Drivers of 1/24 scale rock crawlers need a small steering servo: a position actuator that turns an arm to the angle the radio commands and holds it there. Front wheels get wedged between stones. The motor then stalls at full supply, and small servos strip their teeth. This one must survive that, yet drop into the mounting, arm and receiver that drivers already have.

It works dry, in an open chassis with dust about. It is a cheap product, sold in volume, so cost matters in every piece. Processes and suppliers are open.

| Need | Target or limit |
|---|---|
| Yearly volume | 200,000 |
| Mounting | opening 23 × 12.5 mm, two 2 mm screws 27.8 mm apart |
| Output axis | 5.2 mm off the midpoint between the screws; tip 14 mm above the mounting face |
| Arm | 4.8 mm, 20-tooth spline, M2.5 screw |
| Depth behind the mounting face | 21 mm at most |
| Overall length, without lead | 36 mm at most |
| Mass with lead | 14 g at most |
| Travel | 180 degrees, for pulses of 0.5 to 2.5 ms at 50 Hz |
| Speed, unloaded, 4.8 V | 500 degrees/s |
| Stall torque, 4.8 V | 0.18 N m |
| Load held continuously | 0.6 kg on a 10 mm arm |
| Supply | 4.8 to 6 V; 3.3 W at most when stalled at 4.8 V |
| Abuse | stall at 6 V without damage |
| Play at the output | 2 degrees at most |
| Receiver | 200 mm away; three 0.64 mm square pins at 2.54 mm |

# The design

**What the opening leaves for a motor**

The 12.5 mm opening sets the body at 12.2 mm wide. With walls of about 1 mm, the largest motor is a 10 mm can, flatted to 8 mm along the body. I take a 6 V brushed type with a stronger magnet than its usual one. It gives 1.22 mN m at 0.88 A stalled and idles at 32,000 rpm. Stalled at 4.8 V, it gets about 4.55 V behind bridge and lead: 0.925 mN m at 0.67 A. Idling, it gets nearly the full 4.8 V and turns at about 25,400 rpm.

The speed target is 83 rpm, so the ratio may be 305:1 at most. I estimate that the greased train passes 69 to 79% with the teeth's position. The torque target then asks for 0.18 / (0.000925 × 0.69) = 282:1 at the worst position. The window is narrow.

The worst steady load is the stall at 6 V, where the controller is to hold the motor to 5.6 V. About 5.3 V of that reaches the stalled winding and makes 1.08 mN m. That gives up to 0.00108 × 284 × 0.79 = 0.242 N m, or 24 N on a 10 mm arm.

**Folding 284:1 into 22.6 mm**

| Choice | Taken | Alternative, and why it loses |
|---|---|---|
| Meshes | four | Three need 6.6:1 each: 46 teeth on a 7-tooth pinion, a 14 mm wheel in a 12.2 mm case |
| Gear axes | two, shared | Separate axes in a row span 5.4 + 3 × 5.85 = 23 mm, more than the body |
| Teeth | metal | At 6 V the output's teeth see an estimated 285 MPa, several times what acetal bears |
| Angle sensor | on the output axis | Beside it, the sensor needs a gear of its own, whose play enters the reading |

Module 0.3 is the shop's finest hob. The meshes are 7:29, 7:32, 8:31 and 8:31, which makes 284:1, at the low end of that window. The last three each total 39 teeth, so all have 5.85 mm centres: gears 1 and 3 share a pin, and gear 2 runs on the output axis.

A higher ratio is out of reach. With 7:32 in the third mesh too it would be 335:1, which is too slow, and larger wheels have no room. Wheel 2 is 9.87 mm across and the side walls are already eased round it. A thirtieth tooth on wheel 1 would cut its gap to the sensor's bearing from 0.165 to 0.015 mm.

So the motor has to suit the ratio. With its usual magnet it makes 1.2 mN m at the same 0.88 A, and the output would get 0.0012 × 4.55 / 6 × 284 × 0.69 = 0.178 N m, 1% too little. The stronger magnet gives 0.00122 × 4.55 / 6 × 284 × 0.69 = 0.181 N m. A supplier has yet to confirm it, and it costs about 2% of the speed and loads the teeth as much more at 6 V.

Pinions are shifted out by 0.55 against undercut (8 teeth need 0.53; 7 need 0.59, so those keep a trace of it). Wheels are shifted in by as much, which keeps the centres.

**Teeth that outlast a stall**

At 0.242 N m the output wheel's teeth carry 0.242 / 0.00465 = 52 N. Face widths follow the load: 3.2 mm at the output, then 1.5, 1.0 and 0.8 mm toward the motor. Wheels are aluminium 7075 and pinions brass. I estimate 270 MPa in the last pinion, against a yield of about 310. That is the thinnest margin in the train, and for a steady load: repeated stalls, and the rotor's momentum when a wheel jams, have yet to be worked out. If they exceed it, that pinion needs a stronger metal.

Pinions 1 to 3 have their teeth turned down at one end to a stub, which presses into matching keyways in the wheel. The teeth themselves carry the torque across. The motor's pinion is pressed on sharp ribs on its shaft.

**Holding the output upright**

The output runs in a brass bush near the top and on the potentiometer's 1.33 mm shaft below. With arm and tooth forces in line, the bush takes (55.4 × 5.7 + 24.2 × 13.65) / 10 = 65 N, measured from the sensor's bearing. Over 5 × 1.3 mm that is 10 MPa. The small shaft is bought hardened, as I estimate 554 MPa in it at this load.

A flat on the shaft fits 0.01 mm tight in a D in the output gear, so sensor and output turn as one. A collar on the shaft takes the output's thrust and keeps it off gear 2.

**Stops beyond the last command**

Four teeth of the output wheel stand up as a lug, which meets shoulders in the top cover 100 degrees each way. That is 10 beyond any command and 5 inside the sensor's track. A full stall there puts 58 N on 2.0 mm², or 29 MPa.

**A case open at both ends**

Motor and sensor go in from below; gears go in from above. A case in three parts gives access to both sides of the deck between them. The height adds up from the base: floor 1.0, room for chips 1.1, board 0.8, gap 0.3, motor 11.8 and deck 1.0 make 16 mm. The mounting face lies at 18.5 mm.

Four 1.2 × 19 screws run from the bottom cover through the middle case and form their threads in the top cover. Tongues locate the seams.

| Piece | Material | Process, and what it asks |
|---|---|---|
| Three case parts | polycarbonate, smoke tint | injection moulding; 0.5 degree draft, walls near 1 mm |
| Wheels 1 to 3 | aluminium 7075-T6 | turned, broached, hobbed; keyways run through |
| Output gear | aluminium 7075-T6 | turned, lug milled, D broached, hobbed; the spline is rolled, so no cutter runs out into the journal |
| Four pinions | brass C360 | turned, hobbed; bores drilled and gauged to H9 |
| Bush | brass C360 | turned, reamed |
| Board | FR4 | etched and populated in panels |
| Labels | PET | die cut |
| Motor, potentiometer, gear pin, screws, lead, plug | – | bought |

**One board, no inner wires**

The board lies under motor and potentiometer and hangs on their soldered terminals. It carries a controller, a regulator and a motor bridge. The flat three-wire lead, about 250 mm long, leaves through a notch at the lower seam. A 0.25 mm ridge there squeezes the 1.2 mm wires by a fifth, to keep pulls off the solder. The lead ends in a three-socket plug at 2.54 mm.

**Building and opening it**

1. Press the gear pin into the deck, fit the motor, with its pinion already on, and the potentiometer from below, and screw both from above.
2. Solder the board and lead.
3. Drop in gears 1, 2 and 3, grease them, and press on the output gear.
4. Fit the top cover with its bush, then the bottom cover and the four screws.
5. Stick on the labels and fit the plug.

To reach the gears, lift the side label, which crosses the upper seam, and undo the four screws.

**Check against the brief**

| Target | Verdict |
|---|---|
| 200,000 a year | the processes suit it; capacity for 8 × 200,000 = 1.6 million hobbed gears a year is to be confirmed |
| Mounting | sizes met: 22.6 × 12.3 mm with the side label; 2.1 mm holes at 27.8 mm. Getting the lead past the opening's edge just fails: tilted, the body spans √(22.5² + 5.2²) = 23.1 mm from above the lead to the far bottom corner, so the notch must sit lower |
| Output axis, spline, M2.5 | met: 5.2 mm off the midpoint, tip at 14.0 mm, 20 teeth on 4.8 mm, thread 4.2 mm deep |
| Depth 21 mm, length 36 mm | met: 18.5 and 32.0 mm |
| Mass 14 g | estimated 12.5 g; to be weighed |
| Travel 180 degrees | stops and sensor allow it; the response to the pulses is to be tested, as the control firmware is still to be written |
| 500 degrees/s | to be tested: the motor's idling speed gives 25,400 / 284.4 = 89.3 rpm, or 536 degrees/s, so drag in the train may take 6.7% |
| Stall torque 0.18 N m | to be measured at the output: 0.000925 × 284 × 0.69 = 0.181 N m at the worst tooth position, up to 0.21 at the best. That leaves only 0.7%, while the train's 69% is an estimate and the magnet is yet to be confirmed |
| 0.6 kg on 10 mm | 0.059 N m, a third of stall; to be tested for heat, with 0.22² × 6 / 0.88 = 0.33 W in the winding |
| 3.3 W | to be tested: 4.8 × 0.67 = 3.2 W with a nominal winding, which leaves only 3% for its scatter, so its resistance must be bought to a limit |
| Stall at 6 V | strength to be tested; protection from heat relies on that unwritten firmware, which is to cut the motor to 1.8 V after two seconds |
| Play 2 degrees | estimated 1.3 at nominal sizes; a last pinion at its bore limit adds 0.025 / 4.65 rad = 0.3; to be tested |
| Lead and plug | met: about 250 mm for 200, with 0.7 mm sockets at 2.54 mm for the 0.64 mm pins |
| Dust | to be tested; nothing is sealed, and if grit gets in, the output's hole and the notch need seals |
| Cost | not costed; quotes are needed before tooling |

Weak spots still open:
- The motor's curve needs confirming on samples, and torque and speed both hang on it. If they fall short, its winding or magnet must change.
- The meshes bear only 0.02 mm of error in their centres, less than a moulding's usual scatter. Correcting the moulds moves only the average; if the scatter remains, the teeth need more backlash.
- The presses of bush and pin are lighter than that scatter too. Both pieces are trapped, so a slip fit can't let them out. A tight one strains the polycarbonate, so limits for both fits must be worked out.
- There is no brake. Without pulses the bridge lets go and only friction holds the wheels. The buyer is to be asked whether that will do.

design.py (build123d, millimetres) builds the pieces and their assembly, and ends with product, the parts list, where each made piece names the folder of its shop programs. Its other words: bodies: what moves as one, the first standing still; joins: how the copies of a body hold; joints: a tree, each at 0 in the pose drawn; stops: copies that meet at the end of a range; couples: gears, screws, belts and cables; cables: drawn only; order: each copy with the way it comes from, and how far; show: about six seconds of the product at work; yearly: how many are made in a year; spec: the ratings, loads, sizes and flows of such a product; drives: what moves each axis; tools: tool points with their payload; tolerances: datums, sizes and fits that matter, by piece.

FILE: design.py
"""Micro metal gear servo of the 9 g class: 284:1, 180 degrees, 0.18 N m at 4.8 V."""

import math

from build123d import *


# Case. Its three mouldings share one datum, the middle of the base.
CASE_L, CASE_W = 22.6, 12.2  # the covers, at their parting lines
MIDDLE_STEP = 0.05  # the middle case stands back from the covers
CORNER_R, EDGE_R, INSIDE_R, ROOF_CHAMFER = 0.5, 0.25, 0.3, 0.15
WALL, SIDE_WALL, DRAFT = 1.0, 1.1, 0.5  # tower, roof, deck and floor; the sides of the case
LOWER_SEAM, UPPER_SEAM, ROOF, TOWER_TOP = 5.2, 16.0, 22.7, 28.6
DECK = UPPER_SEAM - WALL  # its underside
TOWER_D, LOBE_D, TOWER_BLEND = 12.0, 5.8, 0.2
GATE_X, GATE_D, GATE_WELL_D, GATE_WELL_DEPTH = -1.2, 0.7, 1.1, 0.15  # the top cover's pin gate, sunk in the tower's top
TONGUE_L, TONGUE_W, TONGUE_H, TONGUE_Y, TONGUE_PLAY = 9.0, 0.5, 0.5, 5.55, 0.05  # locate the covers

# Tabs, to the 9 g class's mounting: 23 x 12.5 opening, two 2 mm screws at 27.8
TAB_SPAN, TAB_SEAT, TAB_T, TAB_CORNER_R = 32.0, 18.5, 2.5, 0.3
MOUNT_SPAN, MOUNT_D, MOUNT_SLOT = 27.8, 2.1, 1.2
POCKET_RIM, POCKET_DEPTH = 1.0, 1.3  # rims of 0.8 would not fill

# Case screws
SCREW_X, SCREW_Y = 9.75, 4.55
SCREW_D, SCREW_PITCH, SCREW_L, SCREW_THREAD_L = 1.2, 0.4, 19.0, 5.0
SCREW_SHANK_D = 1.0  # the rolling diameter
HEAD_D, HEAD_H, HEAD_SEAT, HEAD_BORE = 1.8, 0.7, 0.8, 2.0
RECESS_SPAN, RECESS_W, RECESS_DEPTH = 1.2, 0.3, 0.4  # cross recess
CLEAR_D, PILOT_D, PILOT_TOP = 1.3, 1.0, ROOF - WALL
COLUMN_R, BOSS_R, LEDGE_R = 1.75, 1.45, 1.8  # round each screw

# Deck screws: two draw the motor up against the deck, and two the potentiometer
DECK_SCREW_D, DECK_SCREW_SPAN, DECK_CLEAR_D, DECK_HEAD_D, DECK_HEAD_H = 1.4, 7.2, 1.5, 2.5, 0.8
MOTOR_SCREW_L, MOTOR_SCREW_PITCH, MOTOR_THREAD_L = 2.5, 0.3, 2.1
POT_SCREW_L, POT_SCREW_PITCH, POT_PILOT_D, POT_PILOT_L = 4.0, 0.45, 1.15, 3.4
SPIGOT_D, SPIGOT_BORE = 3.98, 4.0  # the boss by which the deck centres each of them

# Gear train, by tooth counts
MODULE = 0.3
PRESSURE_ANGLE, SHIFT, BACKLASH = 20, 0.55, 0.015  # pinions are shifted out and wheels in; the backlash comes off each tooth
MOTOR_PINION, WHEEL_1, PINION_1, WHEEL_2, PINION_2, WHEEL_3, PINION_3 = 7, 29, 7, 32, 8, 31, 8
OUTPUT_WHEEL = 31
TIP_RELIEF = 0.09  # off each pinion's diameter, for a land at the tips
PINION_3_TURN = 180 / PINION_3  # so that a gap faces the output wheel's tooth
WHEEL_1_T, WHEEL_2_T, WHEEL_3_T = 0.8, 1.0, 1.5
OUTPUT_WHEEL_T = 3.2
MOTOR_PINION_L, PINION_1_L, PINION_2_L, PINION_3_L = 2.1, 2.8, 3.6, 5.3
STUB_STEP, STUB_PRESS, KEY_H, KEY_PLAY = 0.22, 0.01, 0.25, 0.015  # a pinion's topped teeth are the keys in its wheel
PIN_BORE, SHAFT_BORE, RUNNING_PLAY = 1.0, 1.35, 0.02  # the play comes off each shaft
END_PLAY, TIP_PLAY = 0.1, 0.14  # at each face of a gear, and between its tips and the case
LEAD_IN, BORE_LEAD_IN = 0.1, 0.05

# Axes
OUTPUT_X = -5.2
PIN_X = OUTPUT_X + MODULE * (OUTPUT_WHEEL + PINION_3) / 2
MOTOR_X = PIN_X + MODULE * (WHEEL_1 + MOTOR_PINION) / 2
TRAVEL, OVERTRAVEL = 90, 10  # commanded each way from neutral, and on to the stop; the potentiometer's track ends at 105
STALL_TORQUE, TOP_STALL_TORQUE = 0.181, 0.242  # N m at the output, at 4.8 and at 6 V

# Gear pin: lightly pressed into the deck and a push fit in the lobe; both sockets are blind
PIN_D = PIN_BORE - RUNNING_PLAY
PIN_L, PIN_FOOT, PIN_PRESS, PIN_BOSS_D, PIN_BOSS_H = 13.8, 13.4, 0.005, 2.4, 0.4

# The potentiometer's shaft is the axle of gear 2 and the output's lower journal; its collar takes the output's thrust
SHAFT_D = SHAFT_BORE - RUNNING_PLAY
NOSE_D, NOSE_H, COLLAR_D, COLLAR_T = 2.4, 1.3, 2.5, 0.3  # its bearing stands this far above the deck; the collar is wider than wheel 2's bore
KEY_FLAT, KEY_PRESS, KEY_L, KEY_RAMP, KEY_RAMP_ANGLE = 0.4, 0.02, 1.3, 0.5, 30  # the flat, from the axis; it takes up the socket's play and is 0.01 tight
POT_PAD_D, POT_PAD_H = 9.6, 0.2  # the deck is thicker under its screws

# Heights of the gears' undersides
MOTOR_PINION_Z = UPPER_SEAM + 0.2
GEAR_1_Z = UPPER_SEAM + PIN_BOSS_H + END_PLAY
GEAR_2_Z = UPPER_SEAM + NOSE_H + COLLAR_T + END_PLAY
GEAR_3_Z = GEAR_1_Z + PINION_1_L + END_PLAY
OUTPUT_Z = GEAR_2_Z + PINION_2_L + END_PLAY
LOBE_CEILING = GEAR_3_Z + PINION_3_L + END_PLAY

# Output gear, from its underside. The spline is the 9 g class's 4.8 mm, 20 tooth horn spline.
OUTPUT_H, JOURNAL_TOP = 11.1, 7.4
HUB_D, HUB_TOP, SHAFT_SOCKET_L = 6.2, 5.0, 3.2  # the hub's top runs against the bush
OUTPUT_END_PLAY = 0.2  # between hub and bush
SPLINE_TEETH, SPLINE_D, SPLINE_ROOT_D, SPLINE_GROOVE_R, SPLINE_L, SPLINE_CHAMFER, NECK_D = 20, 4.8, 4.35, 0.28, 3.1, 0.2, 4.2
HORN_THREAD, HORN_PITCH, HORN_THREAD_L, HORN_DRILL_L = 2.5, 0.45, 4.2, 6.0
# The stop lug: four teeth stand as high as the hub, and the outer two are flatted this far from their middles
LUG_TEETH, LUG_FLANK, LUG_RELIEF_R, LUG_RELIEF_AT = 4, 0.1, 1.0, 3.5
LUG_ANGLE = (LUG_TEETH - 1) * 180 / OUTPUT_WHEEL
SHOULDER_ANGLE = 180 - LUG_ANGLE - TRAVEL - OVERTRAVEL

# Bush: plain, and so lightly pressed that the tower's hoop stress stays under 8 MPa; it is shut in between hub and lip
BUSH_D, BUSH_BORE, BUSH_PRESS, BUSH_WAY_D, ROOF_HOLE_D, LIP_T = 7.0, 5.0, 0.02, 7.1, 5.2, 0.6
JOURNAL_D = BUSH_BORE - RUNNING_PLAY
BUSH_Z = OUTPUT_Z + HUB_TOP + OUTPUT_END_PLAY
BUSH_H = TOWER_TOP - LIP_T - BUSH_Z

# Motor
MOTOR_D, MOTOR_FLATS, MOTOR_L, MOTOR_PLAY = 10.0, 8.0, 11.8, 0.05
MOTOR_BOSS_H, MOTOR_REAR_D, MOTOR_REAR_H, MOTOR_CAP_L = 0.6, 4.0, 1.0, 0.8
MOTOR_SHAFT_D, MOTOR_SHAFT_OUT = 1.0, 3.3
KNURL_D, KNURL_L, KNURL_RIBS, KNURL_GROOVE = 1.06, 1.8, 14, 0.11  # sharp ribs, which bite into the pinion's drilled bore even at its widest
TAG_SPAN, TAG_W, TAG_T, TAG_L = 7.3, 1.5, 0.25, 1.5
STAND_OFF, STAND_OFF_PAD = 0.3, (2.3, 0.9)  # the plastic end cap has a pad round each tag, which keeps the can off the board
PARTITION_H, PARTITION_T = 5.0, 1.2  # guides the motor

# Potentiometer
POT_L, POT_W, POT_H, POT_CHAMFER = 8.6, 9.6, 3.6, 2.8
LEG_X, LEG_PITCH, LEG_W, LEG_T, LEG_SHOULDER_W = 3.8, 2.5, 0.6, 0.3, 1.2

# Board: it hangs on the motor's tags and the potentiometer's legs, clear of the bottom cover
BOARD_L, BOARD_W, BOARD_T, BOARD_CHAMFER, BOARD_HOLE_D, BOARD_PLAY = 19.6, 9.4, 0.8, 1.7, 4.3, 0.3
BOARD_TOP = DECK - MOTOR_L - STAND_OFF
BOARD_Z = BOARD_TOP - BOARD_T
TAG_SLOT, LEG_HOLE_D = (1.9, 0.6), 0.9
LEAD_PAD_X, LEAD_PAD_PITCH, LEAD_HOLE_D = -8.3, 1.3, 0.6

# Labels
LABEL_T = 0.1
SIDE_LABEL, SIDE_LABEL_R, SIDE_LABEL_X = (19.0, 13.2), 1.0, 0.5
TOP_LABEL, TOP_LABEL_R, TOP_LABEL_X = (6.0, 10.0), 0.8, 6.8

# Lead and JR plug: three sockets at 2.54 mm for 0.64 mm square pins
WIRE_D, NOTCH_W = 1.2, 3.7
GRIP_W, GRIP_H = 0.6, 0.25  # a ridge in the notch squeezes the lead by a fifth
PLUG_L, PLUG_W, PLUG_H, PLUG_PITCH, PLUG_KEY = 14.0, 7.9, 2.6, 2.54, 0.3
CELL, CELL_L, MOUTH, MOUTH_FLARE = 1.7, 13.2, 1.0, 1.6
WINDOW_FROM, WINDOW_L, WINDOW_W, WINDOW_STEP, LATCH_L, LATCH_W = 5.0, 5.4, 1.7, 0.25, 3.6, 1.1
SOCKET_W, SOCKET_L, SOCKET_BORE, CRIMP_L = 1.6, 4.5, 0.7, 6.5
PLUG_AT, PLUG_HEADING, PLUG_ROLL = (-31.4, -57.5, 2.55), 6, -21

# The lead's way: the middle wire's place and the direction across the ribbon, from the notch to the coil
ARCH = [((-14.8, 0.5, 5.6), (0.3, 0.9, 0.1)), ((-18.0, 1.5, 5.9), (0.2, 1, 0.1)), ((-20.7, 1.5, 4.0), (0.2, 0.8, -0.5)),
        ((-21.7, -0.7, 1.7), (0.7, 0.4, -0.6)), ((-20.7, -3.8, 0.8), (0.8, 0.5, -0.1)), ((-18.8, -6.6, 0.7), (0.9, 0.4, 0))]
# The coil's axis at each half turn: x, y, z, heading
COIL_R, COIL_TURNS, COIL_STEPS = 3.8, 8.75, 8
COIL = [(-17.6, -9.9, 4.4, 205), (-20.3, -11.2, 4.5, 208), (-22.5, -13.0, 4.5, 212), (-24.1, -15.2, 4.4, 217), (-25.2, -17.4, 4.4, 223),
        (-26.1, -19.7, 4.4, 229), (-27.3, -22.0, 4.4, 236), (-28.9, -25.0, 4.4, 242), (-31.1, -28.1, 4.4, 249), (-32.3, -31.1, 4.6, 255),
        (-34.0, -34.0, 4.9, 259), (-35.0, -36.9, 5.1, 262), (-35.0, -39.7, 5.3, 266), (-35.5, -42.8, 5.4, 271), (-35.6, -45.7, 5.6, 276),
        (-34.9, -48.2, 6.0, 280), (-34.1, -50.8, 6.2, 283), (-33.0, -53.5, 6.9, 284), (-33.0, -57.3, 6.8, 284)]

UP = (Align.CENTER, Align.CENTER, Align.MIN)
DOWN = (Align.CENTER, Align.CENTER, Align.MAX)
SCREW_PLACES = [(sx * SCREW_X, sy * SCREW_Y) for sx in (-1, 1) for sy in (-1, 1)]
DECK_SCREW_YS = (-DECK_SCREW_SPAN / 2, DECK_SCREW_SPAN / 2)


def lean(height):
    """What the draft takes off a face over that height."""
    return height * math.tan(math.radians(DRAFT))


def shift_of(teeth):
    return SHIFT if teeth <= PINION_3 else -SHIFT


def tip_d(teeth):
    return MODULE * (teeth + 2 + 2 * shift_of(teeth)) - (TIP_RELIEF if teeth <= PINION_3 else 0)


def seat_d(teeth):
    """Over a pinion's topped teeth, in its wheel."""
    return round(tip_d(teeth) - 2 * STUB_STEP, 1)


def gear_outline(teeth, play=0.0):
    """Involute teeth, with one of them on +x; play thickens each flank."""
    alpha, shift, outside = math.radians(PRESSURE_ANGLE), shift_of(teeth), tip_d(teeth)
    base, root, beyond = MODULE * teeth / 2 * math.cos(alpha), MODULE * (teeth / 2 - 1.25 + shift), outside / 2 + 0.01
    half_tooth = (math.pi / 2 + 2 * shift * math.tan(alpha) + (2 * play - BACKLASH) / MODULE) / teeth + math.tan(alpha) - alpha

    def flank(r, side):
        roll = math.acos(min(base / r, 1))
        angle = side * (math.pi / teeth - half_tooth + math.tan(roll) - roll)
        return r * math.cos(angle), r * math.sin(angle)

    foot = max(base, root)
    radii = [foot + (beyond - foot) * (k / 4) ** 1.5 for k in range(5)]
    with BuildSketch() as gap:
        with BuildLine():
            for side in (1, -1):
                Spline(*[flank(r, side) for r in radii])
                if root < base:
                    Line(flank(root, side), flank(base, side))
            ThreePointArc(flank(root, 1), (root, 0), flank(root, -1))
            ThreePointArc(flank(beyond, 1), (beyond, 0), flank(beyond, -1))
        make_face()
    with BuildSketch() as outline:
        Circle(outside / 2)
        with PolarLocations(0, teeth, start_angle=180 / teeth):
            add(gap.sketch, mode=Mode.SUBTRACT)
    return outline.sketch


def drafted(outline, height):
    """A prism on a level outline, which narrows away from it by the draft."""
    with BuildPart() as prism:
        extrude(outline, height, dir=(0, 0, 1))
        draft(prism.faces().filter_by(Plane.XY, reverse=True), Plane(outline.bounding_box().center(), z_dir=(0, 0, height)), DRAFT)
    return prism.part


def room_outline(z, inset, column_r):
    """The inside of the case at height z, with a column round each screw."""
    with BuildSketch(Plane.XY.offset(z)) as room:
        Rectangle(CASE_L - 2 * inset, CASE_W - 2 * inset)
        with GridLocations(2 * (SCREW_X + column_r), 2 * (SCREW_Y + column_r), 2, 2):
            Rectangle(4 * column_r, 4 * column_r, mode=Mode.SUBTRACT)
        fillet([v for v in room.vertices() if abs(v.X) < SCREW_X - column_r + 0.01 and abs(v.Y) < SCREW_Y - column_r + 0.01], column_r)
        fillet([v for v in room.vertices() if abs(v.X) > CASE_L / 2 - inset - 0.01 or abs(v.Y) > CASE_W / 2 - inset - 0.01], INSIDE_R)
    return room.sketch


def motor_outline(z, play):
    """The motor's pocket. It cuts into two screw columns, which are open toward it."""
    with BuildSketch(Plane.XY.offset(z)) as pocket:
        with Locations((MOTOR_X, 0)):
            Circle(MOTOR_D / 2 + play)
            Rectangle(MOTOR_FLATS + 2 * play, 2 * MOTOR_D, mode=Mode.INTERSECT)
        for y in (-SCREW_Y, SCREW_Y):
            SlotCenterPoint(((MOTOR_X + SCREW_X) / 2, y / 2), (SCREW_X, y), SCREW_D)
    return pocket.sketch


def tower_outline(z, inset):
    """The tower over the output gear, and its lobe over the gear pin."""
    with BuildSketch(Plane.XY.offset(z)) as tower:
        with Locations((OUTPUT_X, 0)):
            Circle(TOWER_D / 2 - inset)
        with Locations((PIN_X, 0)):
            Circle(LOBE_D / 2 - inset)
        fillet([v for v in tower.vertices() if abs(v.Y) > WALL], INSIDE_R)
    return tower.sketch


def keyhole_outline(z):
    with BuildSketch(Plane.XY.offset(z)) as keyhole:
        Circle(MOUNT_D / 2 + lean(TAB_T))
        Rectangle(TAB_SPAN - MOUNT_SPAN, MOUNT_SLOT, align=(Align.MIN, Align.CENTER))
    return keyhole.sketch


def seat_outline(teeth, turn):
    """The splined hole that takes a pinion's stub."""
    with BuildSketch() as seat:
        add(gear_outline(teeth, KEY_PLAY), rotation=turn)
        Circle(seat_d(teeth) / 2, mode=Mode.INTERSECT)
        Circle(seat_d(teeth) / 2 - KEY_H)
    return seat.sketch


def key_outline():
    """The D in the output gear that takes the flat of the potentiometer's shaft."""
    with BuildSketch() as key:
        Circle(SHAFT_BORE / 2)
        with Locations((KEY_FLAT, 0)):
            Rectangle(SHAFT_BORE, 2 * SHAFT_BORE, align=(Align.MIN, Align.CENTER), mode=Mode.SUBTRACT)
    return key.sketch


def wedge_outline(half_angle, stock):
    """A wedge about +x, whose sides lie that much outside the two radii."""
    angle = math.radians(half_angle)
    apex = -stock / math.sin(angle)
    with BuildSketch() as wedge:
        Polygon((apex, 0), *[(apex + TOWER_D * math.cos(angle), side * TOWER_D * math.sin(angle)) for side in (-1, 1)], align=None)
    return wedge.sketch


def lug_point(along, off, side):
    """A place beside one flank of the stop lug: along it from the axis, and off it."""
    return Vector(-along, side * (LUG_FLANK + off)).rotate(Axis.Z, -side * LUG_ANGLE)


def tongue_outline(z, play=0.0):
    """The tongues along both sides; with play, the rebates that take them."""
    with BuildSketch(Plane.XY.offset(z)) as tongues:
        Rectangle(TONGUE_L + 2 * play, 2 * (TONGUE_Y + play))
        if not play:
            Rectangle(TONGUE_L, 2 * (TONGUE_Y - TONGUE_W), mode=Mode.SUBTRACT)
    return tongues.sketch


def bottom_cover_skin():
    with BuildPart() as skin:
        with BuildSketch(Plane.XY.offset(LOWER_SEAM)):
            RectangleRounded(CASE_L, CASE_W, CORNER_R)
        extrude(amount=-LOWER_SEAM, taper=DRAFT)
        fillet(skin.edges().group_by(Axis.Z)[0], EDGE_R)
        with Locations(*SCREW_PLACES):
            Cylinder(HEAD_BORE / 2, HEAD_SEAT, align=UP, mode=Mode.SUBTRACT)
    return skin.part


def make_bottom_cover():
    with BuildPart() as cover:
        add(bottom_cover_skin())
        # Room for the board, whose corners lie over four ledges
        ledge = BOARD_Z - BOARD_PLAY
        with BuildSketch(Plane.XY.offset(LOWER_SEAM)):
            RectangleRounded(CASE_L - 2 * SIDE_WALL, CASE_W - 2 * SIDE_WALL, CORNER_R)
        extrude(amount=ledge - LOWER_SEAM, taper=DRAFT, mode=Mode.SUBTRACT)
        add(drafted(motor_outline(LOWER_SEAM, 2 * MOTOR_PLAY), ledge - LOWER_SEAM), mode=Mode.SUBTRACT)
        add(drafted(room_outline(ledge, SIDE_WALL + lean(LOWER_SEAM - ledge), LEDGE_R), WALL - ledge), mode=Mode.SUBTRACT)
        extrude(tongue_outline(LOWER_SEAM, TONGUE_PLAY), -TONGUE_H - TONGUE_PLAY, mode=Mode.SUBTRACT)
        # The lead's notch; its ridge presses the lead against the middle case
        with Locations((-CASE_L / 2, 0, LOWER_SEAM)):
            Box(3 * WALL, NOTCH_W, WIRE_D, align=DOWN, mode=Mode.SUBTRACT)
        with BuildSketch(Plane.XZ):
            with Locations(((SIDE_WALL - CASE_L) / 2, LOWER_SEAM - WIRE_D)):
                Trapezoid(GRIP_W, GRIP_H, 60, align=(Align.CENTER, Align.MIN))
        extrude(amount=NOTCH_W / 2, both=True)
        with Locations(*SCREW_PLACES):
            Cone(CLEAR_D / 2, CLEAR_D / 2 + lean(LOWER_SEAM), LOWER_SEAM, align=UP, mode=Mode.SUBTRACT)
    return cover.part


def middle_case_skin():
    socket_r = (PIN_D - PIN_PRESS) / 2
    with BuildPart() as skin:
        with BuildSketch(Plane.XY.offset(LOWER_SEAM)):
            RectangleRounded(CASE_L - 2 * MIDDLE_STEP, CASE_W - 2 * MIDDLE_STEP, CORNER_R)
        extrude(amount=UPPER_SEAM - LOWER_SEAM, taper=DRAFT)
        extrude(tongue_outline(UPPER_SEAM), TONGUE_H)
        with Locations((OUTPUT_X, 0, UPPER_SEAM)):
            Cylinder(POT_PAD_D / 2, POT_PAD_H, align=UP)
        # Thrust boss under gear 1, with the gear pin's socket
        with Locations((PIN_X, 0, UPPER_SEAM)):
            Cylinder(PIN_BOSS_D / 2, PIN_BOSS_H, align=UP)
        with Locations((PIN_X, 0, UPPER_SEAM + PIN_BOSS_H)):
            CounterSinkHole(socket_r, socket_r + LEAD_IN, UPPER_SEAM + PIN_BOSS_H - PIN_FOOT, 90)
    return skin.part


def make_middle_case():
    height = DECK - LOWER_SEAM
    partition_x = MOTOR_X - MOTOR_FLATS / 2 - MOTOR_PLAY - PARTITION_T / 2
    with BuildPart() as case:
        add(middle_case_skin())
        with BuildPart(mode=Mode.SUBTRACT):
            add(drafted(room_outline(LOWER_SEAM, MIDDLE_STEP + SIDE_WALL, COLUMN_R), height))
            split(bisect_by=Plane.YZ.offset(MOTOR_X), keep=Keep.BOTTOM)
            add(drafted(motor_outline(LOWER_SEAM, MOTOR_PLAY + lean(height)), height))
            # The room leaves a partition along the motor's inner flat, and a boss round the gear pin's socket
            with BuildSketch(Plane.XY.offset(DECK)):
                with Locations((partition_x, 0)):
                    Rectangle(PARTITION_T, CASE_W)
            extrude(amount=-PARTITION_H, taper=DRAFT, mode=Mode.SUBTRACT)
            with BuildSketch(Plane.XY.offset(DECK)):
                with Locations((PIN_X, 0)):
                    Circle(PIN_BOSS_D / 2)
            extrude(amount=PIN_FOOT - WALL - DECK, taper=DRAFT, mode=Mode.SUBTRACT)
        extrude(tongue_outline(LOWER_SEAM), -TONGUE_H)
        # Through the deck: a spigot and two screws each for potentiometer and motor
        with Locations(*[Location((x, 0, DECK), (180, 0, 0)) for x in (OUTPUT_X, MOTOR_X)]):
            CounterSinkHole(SPIGOT_BORE / 2, SPIGOT_BORE / 2 + LEAD_IN, WALL + POT_PAD_H, 90)
            with GridLocations(0, DECK_SCREW_SPAN, 1, 2):
                Hole(DECK_CLEAR_D / 2, WALL + POT_PAD_H)
        with Locations(*SCREW_PLACES):
            Cone(CLEAR_D / 2 + lean(UPPER_SEAM), CLEAR_D / 2, UPPER_SEAM, align=UP, mode=Mode.SUBTRACT)
    return case.part


def top_cover_skin():
    tower = drafted(tower_outline(ROOF - WALL / 2, 0), TOWER_TOP - ROOF + WALL / 2)
    with BuildPart() as skin:
        with BuildSketch(Plane.XY.offset(TAB_SEAT)) as waist:
            RectangleRounded(CASE_L, CASE_W, CORNER_R)
        extrude(amount=ROOF + TOWER_BLEND - TAB_SEAT, taper=DRAFT)
        chamfer(skin.edges().group_by(Axis.Z)[-1], ROOF_CHAMFER + TOWER_BLEND)
        extrude(waist.sketch, UPPER_SEAM - TAB_SEAT, taper=DRAFT)
        add(tower)
        # The roof is cut down round the tower, and leaves a blend at its foot that runs out in the chamfer
        with BuildPart(mode=Mode.SUBTRACT) as sky:
            with Locations((0, 0, ROOF)):
                Box(TAB_SPAN, TAB_SPAN, WALL, align=UP)
            add(tower, mode=Mode.SUBTRACT)
            fillet(sky.faces().sort_by(Axis.Z)[0].inner_wires()[0].edges(), TOWER_BLEND)
        fillet(skin.edges().group_by(Axis.Z)[-1], EDGE_R)
        with BuildSketch(Plane.XY.offset(TOWER_TOP)):
            with Locations((GATE_X, 0)):
                Circle(GATE_WELL_D / 2)
                Circle(GATE_D / 2, mode=Mode.SUBTRACT)
        extrude(amount=-GATE_WELL_DEPTH, mode=Mode.SUBTRACT)
        # Tabs, each with a keyhole
        with BuildPart():
            with BuildSketch(Plane.XY.offset(TAB_SEAT)):
                RectangleRounded(TAB_SPAN, CASE_W, TAB_CORNER_R)
            tabs = extrude(amount=TAB_T, taper=DRAFT)
            chamfer(tabs.edges().group_by(Axis.Z)[-1], ROOF_CHAMFER)
        with PolarLocations(MOUNT_SPAN / 2, 2):
            add(drafted(keyhole_outline(TAB_SEAT + TAB_T), -TAB_T), mode=Mode.SUBTRACT)
    return skin.part


def make_top_cover():
    tower_room_r, ceiling, seat_z, pilot_l = TOWER_D / 2 - WALL, ROOF - WALL, BUSH_Z + END_PLAY, PILOT_TOP - UPPER_SEAM
    pocket_l, pocket_w = (TAB_SPAN - CASE_L) / 2 - POCKET_RIM, (CASE_W - MOUNT_D) / 2 - 2 * POCKET_RIM
    with BuildPart() as cover:
        add(top_cover_skin())
        add(drafted(room_outline(UPPER_SEAM, SIDE_WALL, BOSS_R), ceiling - UPPER_SEAM), mode=Mode.SUBTRACT)
        add(drafted(tower_outline(ceiling, WALL), LOBE_CEILING - ceiling), mode=Mode.SUBTRACT)
        # The walls are eased round wheel 2
        with Locations((OUTPUT_X, 0, UPPER_SEAM)):
            Cylinder(tip_d(WHEEL_2) / 2 + TIP_PLAY, GEAR_3_Z - UPPER_SEAM, align=UP, mode=Mode.SUBTRACT)
        # The stop lug swings in a sector, whose two ends are the stops
        with BuildSketch(Plane.XY.offset(LOBE_CEILING)) as swing:
            with Locations((OUTPUT_X, 0)):
                Circle(tower_room_r - 2 * lean(LOBE_CEILING - ceiling))
                add(wedge_outline(SHOULDER_ANGLE, -LUG_FLANK), mode=Mode.SUBTRACT)
        add(drafted(swing.sketch, seat_z - LOBE_CEILING), mode=Mode.SUBTRACT)
        # The way to the bush's seat, the seat, the output's hole and the gear pin's upper socket
        with Locations((OUTPUT_X, 0, LOBE_CEILING)):
            Cylinder(BUSH_WAY_D / 2, seat_z - LOBE_CEILING, align=UP, mode=Mode.SUBTRACT)
            Cone(ROOF_HOLE_D / 2 + lean(TOWER_TOP - LOBE_CEILING), ROOF_HOLE_D / 2, TOWER_TOP - LOBE_CEILING, align=UP, mode=Mode.SUBTRACT)
        with Locations((OUTPUT_X, 0, seat_z)):
            Cylinder(BUSH_D / 2, TOWER_TOP - LIP_T - seat_z, align=UP, mode=Mode.SUBTRACT)
            Cone(BUSH_WAY_D / 2, BUSH_D / 2, LEAD_IN, align=UP, mode=Mode.SUBTRACT)
        with Locations(Location((PIN_X, 0, LOBE_CEILING), (180, 0, 0))):
            CounterSinkHole(PIN_D / 2, PIN_D / 2 + 2 * LEAD_IN, TOWER_TOP - WALL - LOBE_CEILING, 90)
        with Locations(*[(x, y, UPPER_SEAM) for x, y in SCREW_PLACES]):
            Cone(PILOT_D / 2 + lean(pilot_l / 2), PILOT_D / 2 - lean(pilot_l / 2), pilot_l, align=UP, mode=Mode.SUBTRACT)
            Cone(CLEAR_D / 2, PILOT_D / 2, SCREW_PITCH, align=UP, mode=Mode.SUBTRACT)
        extrude(tongue_outline(UPPER_SEAM, TONGUE_PLAY), TONGUE_H + TONGUE_PLAY, mode=Mode.SUBTRACT)
        # The tabs are cored from below
        with BuildSketch(Plane.XY.offset(TAB_SEAT)):
            with GridLocations(TAB_SPAN - 2 * POCKET_RIM - pocket_l, CASE_W - 2 * POCKET_RIM - pocket_w, 2, 2):
                RectangleRounded(pocket_l - 2 * lean(TAB_T), pocket_w, TAB_CORNER_R)
        extrude(amount=POCKET_DEPTH, taper=DRAFT, mode=Mode.SUBTRACT)
    return cover.part


def pan_screw(head_d, head_h, shank_d, thread_d, length, thread_l):
    with BuildPart() as screw:
        Cylinder(head_d / 2, head_h, align=UP)
        fillet(screw.edges().group_by(Axis.Z)[-1], EDGE_R)
        Cylinder(shank_d / 2, length, align=DOWN)
        with Locations((0, 0, -length)):
            Cylinder(thread_d / 2, thread_l, align=UP)
        chamfer(screw.edges().group_by(Axis.Z)[0], 1.5 * LEAD_IN)
        with BuildSketch(Plane.XY.offset(head_h)):
            Rectangle(RECESS_SPAN, RECESS_W)
            Rectangle(RECESS_W, RECESS_SPAN)
        extrude(amount=-RECESS_DEPTH, mode=Mode.SUBTRACT)
    return screw.part


def make_case_screw():
    return pan_screw(HEAD_D, HEAD_H, SCREW_SHANK_D, SCREW_D, SCREW_L, SCREW_THREAD_L)


def make_motor_screw():
    return pan_screw(DECK_HEAD_D, DECK_HEAD_H, DECK_SCREW_D, DECK_SCREW_D, MOTOR_SCREW_L, MOTOR_SCREW_L)


def make_potentiometer_screw():
    return pan_screw(DECK_HEAD_D, DECK_HEAD_H, DECK_SCREW_D, DECK_SCREW_D, POT_SCREW_L, POT_SCREW_L)


def wheel(teeth, thickness, pinion_teeth, turn=0.0):
    """Its pinion's shoulder lies on it, and the boss or gear below keeps it there."""
    bore_r = seat_d(pinion_teeth) / 2 - KEY_H
    with BuildPart() as part:
        extrude(gear_outline(teeth), thickness)
        extrude(seat_outline(pinion_teeth, turn), thickness, dir=(0, 0, 1), mode=Mode.SUBTRACT)
        with Locations((0, 0, thickness)):
            Cone(0, bore_r + LEAD_IN, bore_r + LEAD_IN, align=DOWN, mode=Mode.SUBTRACT)
    return part.part


def pinion(teeth, length, bore, seat_l=0.0):
    """A pinion; over seat_l its teeth are topped to a stub that is pressed into a wheel."""
    with BuildPart() as part:
        extrude(gear_outline(teeth), length)
        if seat_l:
            stub = (seat_d(teeth) + STUB_PRESS) / 2
            with BuildSketch(Plane.XZ):
                Polygon((stub - LEAD_IN, 0), (tip_d(teeth), 0), (tip_d(teeth), seat_l), (stub, seat_l), (stub, LEAD_IN), align=None)
            revolve(axis=Axis.Z, mode=Mode.SUBTRACT)
        with Locations(Rot(X=180)):
            CounterSinkHole(bore / 2, bore / 2 + BORE_LEAD_IN, length, 90)
    return part.part


def make_wheel_1():
    return wheel(WHEEL_1, WHEEL_1_T, PINION_1)


def make_wheel_2():
    return wheel(WHEEL_2, WHEEL_2_T, PINION_2)


def make_wheel_3():
    return wheel(WHEEL_3, WHEEL_3_T, PINION_3, PINION_3_TURN)


def make_motor_pinion():
    return pinion(MOTOR_PINION, MOTOR_PINION_L, MOTOR_SHAFT_D)


def make_pinion_1():
    return pinion(PINION_1, PINION_1_L, PIN_BORE, WHEEL_1_T)


def make_pinion_2():
    return pinion(PINION_2, PINION_2_L, SHAFT_BORE, WHEEL_2_T)


def make_pinion_3():
    return pinion(PINION_3, PINION_3_L, PIN_BORE, WHEEL_3_T)


def make_output_gear():
    spline_z, tip_r = OUTPUT_H - SPLINE_L, tip_d(OUTPUT_WHEEL) / 2
    with BuildPart() as gear:
        with BuildSketch(Plane.XY.offset(spline_z)):
            Circle(SPLINE_D / 2)
            with PolarLocations(SPLINE_ROOT_D / 2 + SPLINE_GROOVE_R, SPLINE_TEETH):
                Circle(SPLINE_GROOVE_R, mode=Mode.SUBTRACT)
        extrude(amount=SPLINE_L)
        with BuildSketch(Plane.XZ):
            Polygon((SPLINE_D / 2 - 2 * SPLINE_CHAMFER, OUTPUT_H + SPLINE_CHAMFER), (SPLINE_D / 2 + SPLINE_CHAMFER, OUTPUT_H - 2 * SPLINE_CHAMFER), (SPLINE_D, OUTPUT_H + SPLINE_CHAMFER), align=None)
        revolve(axis=Axis.Z, mode=Mode.SUBTRACT)
        extrude(gear_outline(OUTPUT_WHEEL), OUTPUT_WHEEL_T)
        # The teeth are chamfered where they slide into mesh
        with BuildSketch(Plane.XZ):
            Polygon((tip_r - 3 * LEAD_IN, -LEAD_IN), (tip_r + LEAD_IN, -LEAD_IN), (tip_r + LEAD_IN, 3 * LEAD_IN), align=None)
        revolve(axis=Axis.Z, mode=Mode.SUBTRACT)
        # Hub and stop lug, with a relief at the foot of each flank
        with BuildSketch():
            add(gear_outline(OUTPUT_WHEEL))
            add(wedge_outline(LUG_ANGLE, LUG_FLANK), rotation=180, mode=Mode.INTERSECT)
            Circle(HUB_D / 2)
            with Locations(*[lug_point(LUG_RELIEF_AT, LUG_RELIEF_R, side) for side in (-1, 1)]):
                Circle(LUG_RELIEF_R, mode=Mode.SUBTRACT)
        extrude(amount=HUB_TOP)
        # Journal and neck
        with BuildSketch(Plane.XZ):
            Polygon((0, HUB_TOP), (JOURNAL_D / 2, HUB_TOP), (JOURNAL_D / 2, JOURNAL_TOP - LEAD_IN), (JOURNAL_D / 2 - LEAD_IN, JOURNAL_TOP),
                    (NECK_D / 2, JOURNAL_TOP), (NECK_D / 2, spline_z), (0, spline_z), align=None)
        revolve(axis=Axis.Z)
        # M2.5 for the horn's screw
        with Locations((0, 0, OUTPUT_H)):
            CounterSinkHole(HORN_THREAD / 2, HORN_THREAD / 2 + LEAD_IN, HORN_THREAD_L, 90)
            Hole((HORN_THREAD - HORN_PITCH) / 2, HORN_DRILL_L)
        # Socket for the potentiometer's shaft: round first, then a D, whose step rests on the end of the shaft's flat
        with Locations(Rot(X=180)):
            CounterSinkHole(SHAFT_BORE / 2, SHAFT_BORE / 2 + 3 * LEAD_IN, SHAFT_SOCKET_L, 90)
        extrude(key_outline(), OUTPUT_H - HORN_DRILL_L, mode=Mode.SUBTRACT)
    return gear.part


def make_bush():
    with BuildPart() as bush:
        Cylinder((BUSH_D + BUSH_PRESS) / 2, BUSH_H, align=UP)
        Hole(BUSH_BORE / 2)
        chamfer(bush.edges().group_by(Axis.Z)[-1].sort_by(SortBy.RADIUS)[-1], 2 * LEAD_IN)
        chamfer(bush.edges().group_by(Axis.Z)[0].sort_by(SortBy.RADIUS)[0], LEAD_IN)
    return bush.part


def make_gear_pin():
    with BuildPart() as pin:
        Cylinder(PIN_D / 2, PIN_L, align=UP)
        chamfer(pin.edges().filter_by(GeomType.CIRCLE), LEAD_IN)
    return pin.part


def make_motor():
    """Its front face lies on z = 0."""
    with BuildPart() as motor:
        with BuildSketch():
            Circle(MOTOR_D / 2)
            Rectangle(MOTOR_FLATS, MOTOR_D, mode=Mode.INTERSECT)
        extrude(amount=-MOTOR_L)
        fillet(motor.edges().group_by(Axis.Z)[-1], 0.4)
        with GridLocations(0, DECK_SCREW_SPAN, 1, 2):
            Hole(DECK_SCREW_D / 2, MOTOR_THREAD_L)
        # The can is crimped over its end cap on both flats
        with Locations(*[(side * MOTOR_FLATS / 2, 0, -MOTOR_L) for side in (-1, 1)]):
            Box(MOTOR_CAP_L, TAG_W, MOTOR_CAP_L, align=UP, mode=Mode.SUBTRACT)
        Cylinder(SPIGOT_D / 2, MOTOR_BOSS_H, align=UP)
        with Locations((0, 0, -MOTOR_L)):
            Cylinder(MOTOR_REAR_D / 2, MOTOR_REAR_H, align=DOWN)
            with GridLocations(0, TAG_SPAN, 1, 2):
                Box(*STAND_OFF_PAD, STAND_OFF, align=DOWN)
                Box(TAG_W, TAG_T, TAG_L, align=DOWN)
        with Locations((0, 0, MOTOR_BOSS_H)):
            Hole(MOTOR_SHAFT_D / 2 + 0.02, MOTOR_BOSS_H + MOTOR_L + MOTOR_PLAY)
    return motor.part


def make_motor_shaft():
    with BuildPart() as shaft:
        with Locations((0, 0, -MOTOR_L)):
            Cylinder(MOTOR_SHAFT_D / 2, MOTOR_L + MOTOR_SHAFT_OUT, align=UP)
        chamfer(shaft.edges().group_by(Axis.Z)[-1], LEAD_IN)
        knurl_plane = Plane.XY.offset(MOTOR_SHAFT_OUT - 2 * LEAD_IN)
        with BuildSketch(knurl_plane):
            Circle(KNURL_D / 2)
        extrude(amount=-KNURL_L)
        with BuildSketch(knurl_plane):
            with PolarLocations(KNURL_D / 2, KNURL_RIBS):
                RegularPolygon(KNURL_GROOVE, 4)
        extrude(amount=-KNURL_L, mode=Mode.SUBTRACT)
    return shaft.part


def make_potentiometer():
    """Its top lies on z = 0, under the deck; spigot and nose are its metal bearing, and three shouldered legs reach down through the board."""
    with BuildPart() as pot:
        with BuildSketch() as plan:
            Rectangle(POT_L, POT_W)
            chamfer(plan.vertices().group_by(Axis.X)[0], POT_CHAMFER)
        extrude(amount=-POT_H)
        with GridLocations(0, DECK_SCREW_SPAN, 1, 2):
            CounterSinkHole(POT_PILOT_D / 2, DECK_SCREW_D / 2, POT_PILOT_L, 90)
        Cylinder(SPIGOT_D / 2, WALL + POT_PAD_H, align=UP)
        chamfer(pot.edges().group_by(Axis.Z)[-1], 2 * LEAD_IN)
        Cylinder(NOSE_D / 2, WALL + NOSE_H, align=UP)
        Hole(SHAFT_BORE / 2)
        with Locations((LEG_X, 0, -POT_H)):
            with GridLocations(0, LEG_PITCH, 1, 3):
                Box(LEG_T, LEG_SHOULDER_W, DECK - POT_H - BOARD_TOP, align=DOWN)
                Box(LEG_T, LEG_W, MOTOR_L + TAG_L - POT_H, align=DOWN)
    return pot.part


def make_potentiometer_rotor():
    """The shaft, with a collar on the bearing's nose and another under the body. The ramp at its tip turns the flat into line with the output gear's D."""
    key_z, flat = OUTPUT_Z + SHAFT_SOCKET_L - DECK, KEY_FLAT + KEY_PRESS
    top, ramp = key_z + KEY_L, KEY_RAMP * math.tan(math.radians(KEY_RAMP_ANGLE))
    with BuildPart() as rotor:
        with Locations((0, 0, -POT_H - RUNNING_PLAY)):
            Cylinder(COLLAR_D / 2, COLLAR_T, align=DOWN)
            Cylinder(SHAFT_D / 2, top + POT_H + RUNNING_PLAY, align=UP)
        chamfer(rotor.edges().group_by(Axis.Z)[-1], 1.5 * LEAD_IN)
        with Locations((0, 0, WALL + NOSE_H)):
            Cylinder(COLLAR_D / 2, COLLAR_T, align=UP)
        with BuildSketch(Plane.XZ):
            Polygon((flat, key_z), (SHAFT_D, key_z), (SHAFT_D, top), (flat - ramp, top), (flat, top - KEY_RAMP), align=None)
        extrude(amount=SHAFT_D, both=True, mode=Mode.SUBTRACT)
    return rotor.part


def make_board():
    with BuildPart() as board:
        with BuildSketch() as plan:
            Rectangle(BOARD_L, BOARD_W)
            chamfer(plan.vertices(), BOARD_CHAMFER)
            with Locations((MOTOR_X, 0)):
                Circle(BOARD_HOLE_D / 2, mode=Mode.SUBTRACT)
                with GridLocations(0, TAG_SPAN, 1, 2):
                    SlotOverall(*TAG_SLOT, mode=Mode.SUBTRACT)
            with Locations((OUTPUT_X + LEG_X, 0)):
                with GridLocations(0, LEG_PITCH, 1, 3):
                    Circle(LEG_HOLE_D / 2, mode=Mode.SUBTRACT)
            with Locations((LEAD_PAD_X, 0)):
                with GridLocations(0, LEAD_PAD_PITCH, 1, 3):
                    Circle(LEAD_HOLE_D / 2, mode=Mode.SUBTRACT)
        extrude(amount=BOARD_T)
    return board.part


def label(size, corner_r):
    with BuildPart() as film:
        with BuildSketch():
            RectangleRounded(*size, corner_r)
        extrude(amount=LABEL_T)
    return film.part


def make_side_label():
    return label(SIDE_LABEL, SIDE_LABEL_R)


def make_top_label():
    return label(TOP_LABEL, TOP_LABEL_R)


def make_plug_housing():
    """The wires enter at x = 0, the receiver's pins at x = PLUG_L."""
    roof = (PLUG_H - CELL) / 2
    with BuildPart() as plug:
        with BuildSketch(Plane.YZ) as face:
            Rectangle(PLUG_W, PLUG_H)
            chamfer(face.vertices().group_by(Axis.Y)[0], PLUG_KEY)
        extrude(amount=PLUG_L)
        with BuildSketch(Plane.YZ):
            with GridLocations(PLUG_PITCH, 0, 3, 1):
                Rectangle(CELL, CELL)
        extrude(amount=CELL_L, mode=Mode.SUBTRACT)
        # The top is stepped down across the windows
        with Locations((WINDOW_FROM, 0, PLUG_H / 2)):
            Box(WINDOW_L, PLUG_W, WINDOW_STEP, align=(Align.MIN, Align.CENTER, Align.MAX), mode=Mode.SUBTRACT)
        for y in (-PLUG_PITCH, 0, PLUG_PITCH):
            for x, size in ((CELL_L, MOUTH), (PLUG_L, MOUTH_FLARE)):
                with BuildSketch(Plane.YZ.offset(x)):
                    with Locations((y, 0)):
                        Rectangle(size, size)
            loft(mode=Mode.SUBTRACT)
            # A window, and in it the latch that drops behind the socket
            with Locations((WINDOW_FROM, y, PLUG_H / 2)):
                Box(WINDOW_L, WINDOW_W, roof, align=(Align.MIN, Align.CENTER, Align.MAX), mode=Mode.SUBTRACT)
            with BuildSketch(Plane.XZ.offset(-y)):
                with Locations((WINDOW_FROM, PLUG_H / 2)):
                    Polygon((0, 0), (0, -roof), (LATCH_L / 2, -roof), (LATCH_L, -2 * roof), (LATCH_L, 0), align=None)
            extrude(amount=LATCH_W / 2, both=True)
    return plug.part


def make_socket():
    """A crimp socket; its mouth lies at x = 0."""
    with BuildPart() as socket:
        with BuildSketch(Plane.YZ):
            Rectangle(SOCKET_W, SOCKET_W)
            Rectangle(SOCKET_BORE, SOCKET_BORE, mode=Mode.SUBTRACT)
        extrude(amount=-SOCKET_L)
        with BuildSketch(Plane.YZ.offset(-SOCKET_L)):
            Circle(SOCKET_W / 2 - 0.02)
            Circle(WIRE_D / 2, mode=Mode.SUBTRACT)
        extrude(amount=-CRIMP_L)
        with Locations((-SOCKET_L, 0, 0)):
            Box(CRIMP_L / 2, SOCKET_W, SOCKET_W, align=(Align.MAX, Align.CENTER, Align.MIN), mode=Mode.SUBTRACT)
    return socket.part


PLUG_PLACE = Pos(PLUG_AT) * Rot(Z=PLUG_HEADING) * Rot(X=PLUG_ROLL)


def coil_point(turn):
    """The middle wire's place after so many turns of the coil, and the direction outward there."""
    i, s = int(2 * turn), 2 * turn % 1
    rows = [COIL[min(max(i + k, 0), len(COIL) - 1)] for k in (-1, 0, 1, 2)]
    x, y, z, heading = (b + s * (c - a + s * (2 * a - 5 * b + 4 * c - d + s * (3 * (b - c) + d - a))) / 2 for a, b, c, d in zip(*rows))
    out = Vector(0, math.sin(2 * math.pi * turn), -math.cos(2 * math.pi * turn)).rotate(Axis.Z, heading)
    return Vector(x, y, z) + out * COIL_R, out


def wire_way(side):
    """Points and directions of one wire (-1 brown, 0 red, 1 orange), from its pad to its socket."""
    notch_z = LOWER_SEAM - WIRE_D / 2
    points = [Vector(-CASE_L / 2, side * WIRE_D, notch_z)]
    points += [Vector(middle) + Vector(across).normalized() * side * WIRE_D for middle, across in ARCH]
    for k in range(round(COIL_TURNS * COIL_STEPS) + 1):
        middle, out = coil_point(k / COIL_STEPS)
        along = coil_point(k / COIL_STEPS + 0.001)[0] - middle
        points.append(middle + along.cross(out).normalized() * side * WIRE_D)
    entry, crimp = ((PLUG_PLACE * Pos(x, side * PLUG_PITCH, 0)).position for x in (0.5, CELL_L - SOCKET_L - CRIMP_L / 2))
    points.append(entry)
    way = [(Vector(LEAD_PAD_X, side * LEAD_PAD_PITCH, BOARD_TOP + WIRE_D / 2), Vector(-0.8, 0, 0.6)), (Vector(WALL / 2 - CASE_L / 2, side * WIRE_D, notch_z), Vector(-1, 0, 0))]
    way += [(b, (b - a).normalized() * (c - b).length + (c - b).normalized() * (b - a).length) for a, b, c in zip(points, points[1:], points[2:])]
    way += [(entry, crimp - entry), (crimp, crimp - entry)]
    return [["case", [round(v, 3) for v in point], [round(v, 3) for v in direction.normalized()]] for point, direction in way]

if __name__ == "__main__":
    screw, motor_screw, pot_screw, socket = make_case_screw(), make_motor_screw(), make_potentiometer_screw(), make_socket()
    assembly = Compound(children=[
        Location((0, 0, 0)) * make_middle_case(),  # Middle case-1
        Location((0, 0, 0)) * make_top_cover(),  # Top cover-1
        Location((0, 0, 0)) * make_bottom_cover(),  # Bottom cover-1
        *[Location((x, y, HEAD_SEAT), (180, 0, 0)) * screw for x, y in SCREW_PLACES],  # Case screw
        Location((OUTPUT_X, 0, BUSH_Z)) * make_bush(),  # Bush-1
        Location((PIN_X, 0, PIN_FOOT)) * make_gear_pin(),  # Gear pin-1
        Location((MOTOR_X, 0, DECK)) * make_motor(),  # Motor-1
        Location((MOTOR_X, 0, DECK)) * make_motor_shaft(),  # Motor shaft-1
        *[Location((MOTOR_X, y, UPPER_SEAM)) * motor_screw for y in DECK_SCREW_YS],  # Motor screw
        Location((MOTOR_X, 0, MOTOR_PINION_Z)) * make_motor_pinion(),  # Motor pinion-1
        Location((PIN_X, 0, GEAR_1_Z)) * make_wheel_1(),  # First wheel-1
        Location((PIN_X, 0, GEAR_1_Z)) * make_pinion_1(),  # First pinion-1
        Location((OUTPUT_X, 0, GEAR_2_Z)) * make_wheel_2(),  # Second wheel-1
        Location((OUTPUT_X, 0, GEAR_2_Z)) * make_pinion_2(),  # Second pinion-1
        Location((PIN_X, 0, GEAR_3_Z)) * make_wheel_3(),  # Third wheel-1
        Location((PIN_X, 0, GEAR_3_Z), (0, 0, PINION_3_TURN)) * make_pinion_3(),  # Third pinion-1
        Location((OUTPUT_X, 0, OUTPUT_Z)) * make_output_gear(),  # Output gear-1
        Location((OUTPUT_X, 0, DECK)) * make_potentiometer(),  # Potentiometer-1
        Location((OUTPUT_X, 0, DECK)) * make_potentiometer_rotor(),  # Potentiometer rotor-1
        *[Location((OUTPUT_X, y, UPPER_SEAM + POT_PAD_H)) * pot_screw for y in DECK_SCREW_YS],  # Potentiometer screw
        Location((0, 0, BOARD_Z)) * make_board(),  # Board-1
        Location((SIDE_LABEL_X, -CASE_W / 2, TAB_SEAT - SIDE_LABEL[1] / 2), (90, 0, 0)) * make_side_label(),  # Side label-1
        Location((TOP_LABEL_X, 0, ROOF)) * make_top_label(),  # Top label-1
        PLUG_PLACE * make_plug_housing(),  # Plug housing-1
        *[PLUG_PLACE * Pos(CELL_L, side * PLUG_PITCH, 0) * socket for side in (-1, 0, 1)],  # Plug socket
    ])

SMOKE = "#4a4332 clear plastic"  # smoke tint
MOTOR = "brushed DC motor 10 x 8 x 11.8 with knurled shaft, 6 V, 32000 rpm, stall 1.22 mN m at 0.88 A"
POTENTIOMETER = "servo potentiometer 5k linear, 9 mm, 210 deg, with bronze bearing and 1.35 mm flatted shaft of hardened steel"
PLUG = "JR servo plug, 3 crimp sockets at 2.54 mm, 3 A"
SOCKETS = ["Plug socket-1", "Plug socket-2", "Plug socket-3"]
SCREWS = ["Case screw-1", "Case screw-2", "Case screw-3", "Case screw-4"]
ABOVE, BELOW = [0, 0, 1], [0, 0, -1]


def hinge(name, body, x, z, **more):
    return {"name": name, "type": "hinge", "on": "case", "moves": body, "at": [x, 0, z], "axis": [0, 0, 1], **more}


def compound_gear(name, ordinal):
    return {"group": name, "steps": [{"put": [f"{ordinal} wheel-1"]}, {"put": [f"{ordinal} pinion-1"], "from": ABOVE, "travel": 4}]}


product = {
    "name": "Micro metal gear servo",
    "yearly": 200000,
    "pieces": {
        "Middle case": {"folder": "middle_case", "material": "PC", "finish": SMOKE},
        "Top cover": {"folder": "top_cover", "material": "PC", "finish": SMOKE},
        "Bottom cover": {"folder": "bottom_cover", "material": "PC", "finish": SMOKE},
        "Case screw": {"bought": "thread-forming screw for plastics 1.2 x 19, cross recessed pan head", "material": "steel", "finish": "nickel", "grams": 0.14,
                       "threads": [{"male": True, "d": SCREW_D, "pitch": -SCREW_PITCH, "from": [0, 0, SCREW_THREAD_L - SCREW_L], "to": [0, 0, -SCREW_L]}]},
        "Bush": {"folder": "bush", "material": "brass C360", "finish": "brass"},
        "Gear pin": {"bought": "hardened and ground pin 1 e7 x 13.8", "material": "bearing steel 100Cr6", "finish": "steel", "grams": 0.09},
        "Motor": {"bought": MOTOR, "material": "steel", "finish": "zinc steel", "grams": 3.3,
                  "threads": [{"male": False, "d": DECK_SCREW_D, "pitch": MOTOR_SCREW_PITCH, "from": [0, y, 0], "to": [0, y, -MOTOR_THREAD_L]} for y in DECK_SCREW_YS]},
        "Motor shaft": {"bought": MOTOR, "material": "steel", "finish": "steel", "grams": 0.1},
        "Motor screw": {"bought": "precision screw M1.4 x 2.5, cross recessed pan head", "material": "steel", "finish": "nickel", "grams": 0.05,
                        "threads": [{"male": True, "d": DECK_SCREW_D, "pitch": MOTOR_SCREW_PITCH, "from": [0, 0, 0], "to": [0, 0, -MOTOR_SCREW_L]}]},
        "Motor pinion": {"folder": "motor_pinion", "material": "brass C360", "finish": "brass"},
        "First wheel": {"folder": "first_wheel", "material": "aluminium 7075-T6", "finish": "aluminium"},
        "First pinion": {"folder": "first_pinion", "material": "brass C360", "finish": "brass"},
        "Second wheel": {"folder": "second_wheel", "material": "aluminium 7075-T6", "finish": "aluminium"},
        "Second pinion": {"folder": "second_pinion", "material": "brass C360", "finish": "brass"},
        "Third wheel": {"folder": "third_wheel", "material": "aluminium 7075-T6", "finish": "aluminium"},
        "Third pinion": {"folder": "third_pinion", "material": "brass C360", "finish": "brass"},
        "Output gear": {"folder": "output_gear", "material": "aluminium 7075-T6", "finish": "aluminium"},
        "Potentiometer": {"bought": POTENTIOMETER, "material": "PBT-GF30", "finish": "#6fae45 plastic", "grams": 0.6},
        "Potentiometer rotor": {"bought": POTENTIOMETER, "material": "stainless steel 420", "finish": "stainless steel", "grams": 0.2},
        "Potentiometer screw": {"bought": "thread-forming screw for plastics 1.4 x 4, cross recessed pan head", "material": "steel", "finish": "nickel", "grams": 0.07,
                                "threads": [{"male": True, "d": DECK_SCREW_D, "pitch": -POT_SCREW_PITCH, "from": [0, 0, 0], "to": [0, 0, -POT_SCREW_L]}]},
        "Board": {"folder": "board", "material": "FR4", "finish": "green"},
        "Side label": {"folder": "side_label", "material": "PET", "finish": "black plastic"},
        "Top label": {"folder": "top_label", "material": "PET", "finish": "black plastic"},
        "Plug housing": {"bought": PLUG, "material": "PA6", "finish": "black plastic", "grams": 0.2},
        "Plug socket": {"bought": PLUG, "material": "phosphor bronze", "finish": "gold", "grams": 0.06},
    },
    "bodies": {
        "case": ["Middle case-1"],
        "output": ["Output gear-1", "Potentiometer rotor-1"],
        "third gear": ["Third wheel-1", "Third pinion-1"],
        "second gear": ["Second wheel-1", "Second pinion-1"],
        "first gear": ["First wheel-1", "First pinion-1"],
        "rotor": ["Motor shaft-1", "Motor pinion-1"],
    },
    "joins": [
        ["Bush-1", "Top cover-1", "press"],
        ["Motor pinion-1", "Motor shaft-1", "press"],
        ["First pinion-1", "First wheel-1", "press"],
        ["Second pinion-1", "Second wheel-1", "press"],
        ["Third pinion-1", "Third wheel-1", "press"],
        ["Potentiometer rotor-1", "Output gear-1", "press"],
        ["Gear pin-1", "Middle case-1", "press"],
        ["Motor-1", "Board-1", "solder"],
        ["Potentiometer-1", "Board-1", "solder"],
        ["Side label-1", "Middle case-1", "glue"],
        ["Side label-1", "Top cover-1", "glue"],
        ["Top label-1", "Top cover-1", "glue"],
    ],
    "joints": [
        hinge("output", "output", OUTPUT_X, BUSH_Z, range=[-TRAVEL, TRAVEL]),
        hinge("third gear", "third gear", PIN_X, GEAR_3_Z),
        hinge("second gear", "second gear", OUTPUT_X, GEAR_2_Z),
        hinge("first gear", "first gear", PIN_X, GEAR_1_Z),
        hinge("rotor", "rotor", MOTOR_X, DECK),
    ],
    "stops": [{"joint": "output", "at": side * (TRAVEL + OVERTRAVEL), "between": ["Output gear-1", "Top cover-1"]} for side in (-1, 1)],
    "couples": [
        {"follows": "third gear", "drive": "output", "ratio": -OUTPUT_WHEEL / PINION_3, "between": ["Third pinion-1", "Output gear-1"]},
        {"follows": "second gear", "drive": "third gear", "ratio": -WHEEL_3 / PINION_2, "between": ["Second pinion-1", "Third wheel-1"]},
        {"follows": "first gear", "drive": "second gear", "ratio": -WHEEL_2 / PINION_1, "between": ["First pinion-1", "Second wheel-1"]},
        {"follows": "rotor", "drive": "first gear", "ratio": -WHEEL_1 / MOTOR_PINION, "between": ["Motor pinion-1", "First wheel-1"]},
    ],
    # At 4.8 V behind the bridge the motor stalls at 0.925 mN m and idles at 25400 rpm. The train is 284:1 and passes 69 to 79% with the teeth's position:
    # 0.18 to 0.21 N m and 536 degrees a second.
    "drives": [{"joint": "output", "by": ["Motor-1", "Motor shaft-1"], "rated": 0.06, "peak": STALL_TORQUE, "speed": 500, "brake": False}],
    "tools": [{"on": "Output gear-1", "at": [OUTPUT_X, 0, OUTPUT_Z + OUTPUT_H], "payload_kg": 0.6}],
    # Rail V+: 4.8 to 6 V from the receiver, 0.75 A at most, by the red and brown wires (28 AWG) and the 3 A plug to J1.
    # Rail +3V3: regulator U2 from V+, 3 mA, for the controller U1, the bridge's logic and the potentiometer.
    # Motor: bridge U3 (1.8 A, with its own dead time, braking and cut-outs); its two tags are soldered into the board at M1.
    #   U1 reads V+ and pulses the bridge so that the motor gets 5.6 V at most, and 1.8 V once it has stalled for two seconds.
    # Potentiometer: U1's analogue input; its three legs are soldered into the board at RV1.
    # Pulse: by the orange wire and R1 to U1; R4 holds it low while nothing drives it. There is no holding brake or stop button: without pulses the bridge lets go.
    "cables": [{"d": WIRE_D, "finish": finish, "through": wire_way(side)} for side, finish in ((-1, "#9a5048 plastic"), (0, "#e0303a plastic"), (1, "#f59a28 plastic"))],
    # The lead is soldered with the board, and the gears are greased. The steps leave out lead and grease
    "order": [
        {"put": ["Middle case-1"]},
        {"put": ["Gear pin-1"], "from": ABOVE, "travel": 6},
        {"group": "motor", "steps": [{"put": ["Motor-1", "Motor shaft-1"]}, {"put": ["Motor pinion-1"], "from": ABOVE, "travel": 4}]},
        {"put": ["@motor"], "from": BELOW, "travel": 16},
        {"put": ["Motor screw-1", "Motor screw-2"], "from": ABOVE, "travel": 14},
        {"put": ["Potentiometer-1", "Potentiometer rotor-1"], "from": BELOW, "travel": 23},
        {"put": ["Potentiometer screw-1", "Potentiometer screw-2"], "from": ABOVE, "travel": 16},
        {"put": ["Board-1"], "from": BELOW, "travel": 5},
        compound_gear("first gear", "First"),
        {"put": ["@first gear"], "from": ABOVE, "travel": 13},
        compound_gear("second gear", "Second"),
        {"put": ["@second gear"], "from": ABOVE, "travel": 12},
        compound_gear("third gear", "Third"),
        {"put": ["@third gear"], "from": ABOVE, "travel": 10},
        {"put": ["Output gear-1"], "from": ABOVE, "travel": 8},
        {"group": "top cover", "steps": [{"put": ["Top cover-1"]}, {"put": ["Bush-1"], "from": BELOW, "travel": 14}]},
        {"put": ["@top cover"], "from": ABOVE, "travel": 18},
        {"put": ["Bottom cover-1"], "from": BELOW, "travel": 8},
        {"put": SCREWS, "from": BELOW, "travel": 22},
        {"put": ["Side label-1"], "from": [0, -1, 0], "travel": 5},
        {"put": ["Top label-1"], "from": ABOVE, "travel": 12},
        {"put": ["Plug housing-1", *SOCKETS], "from": ABOVE, "travel": 10},
    ],
    "show": [
        {"move": {"output": TRAVEL}, "seconds": 1.2},
        {"move": {"output": -TRAVEL}, "seconds": 2},
        {"move": {"output": 30}, "seconds": 1.2},
        {"move": {"output": -30}, "seconds": 0.8},
        {"move": {"output": 0}, "seconds": 0.8},
    ],
    # The pinions' bores set the depth of each mesh and the knurl's grip, so they are held closer than a drilled hole usually is
    "tolerances": {f"{name} pinion": {"features": [{"at": [0, 0, length / 2], "size": "H9"}]}
                   for name, length in (("Motor", MOTOR_PINION_L), ("First", PINION_1_L), ("Second", PINION_2_L), ("Third", PINION_3_L))},
    "spec": {"grams": 12.5, "volts": 4.8, "watts": 3.3, "mates": [["Output gear-1", "M2.5"]], "loads": [{"joint": "output", "newton_metres": TOP_STALL_TORQUE}]},
}
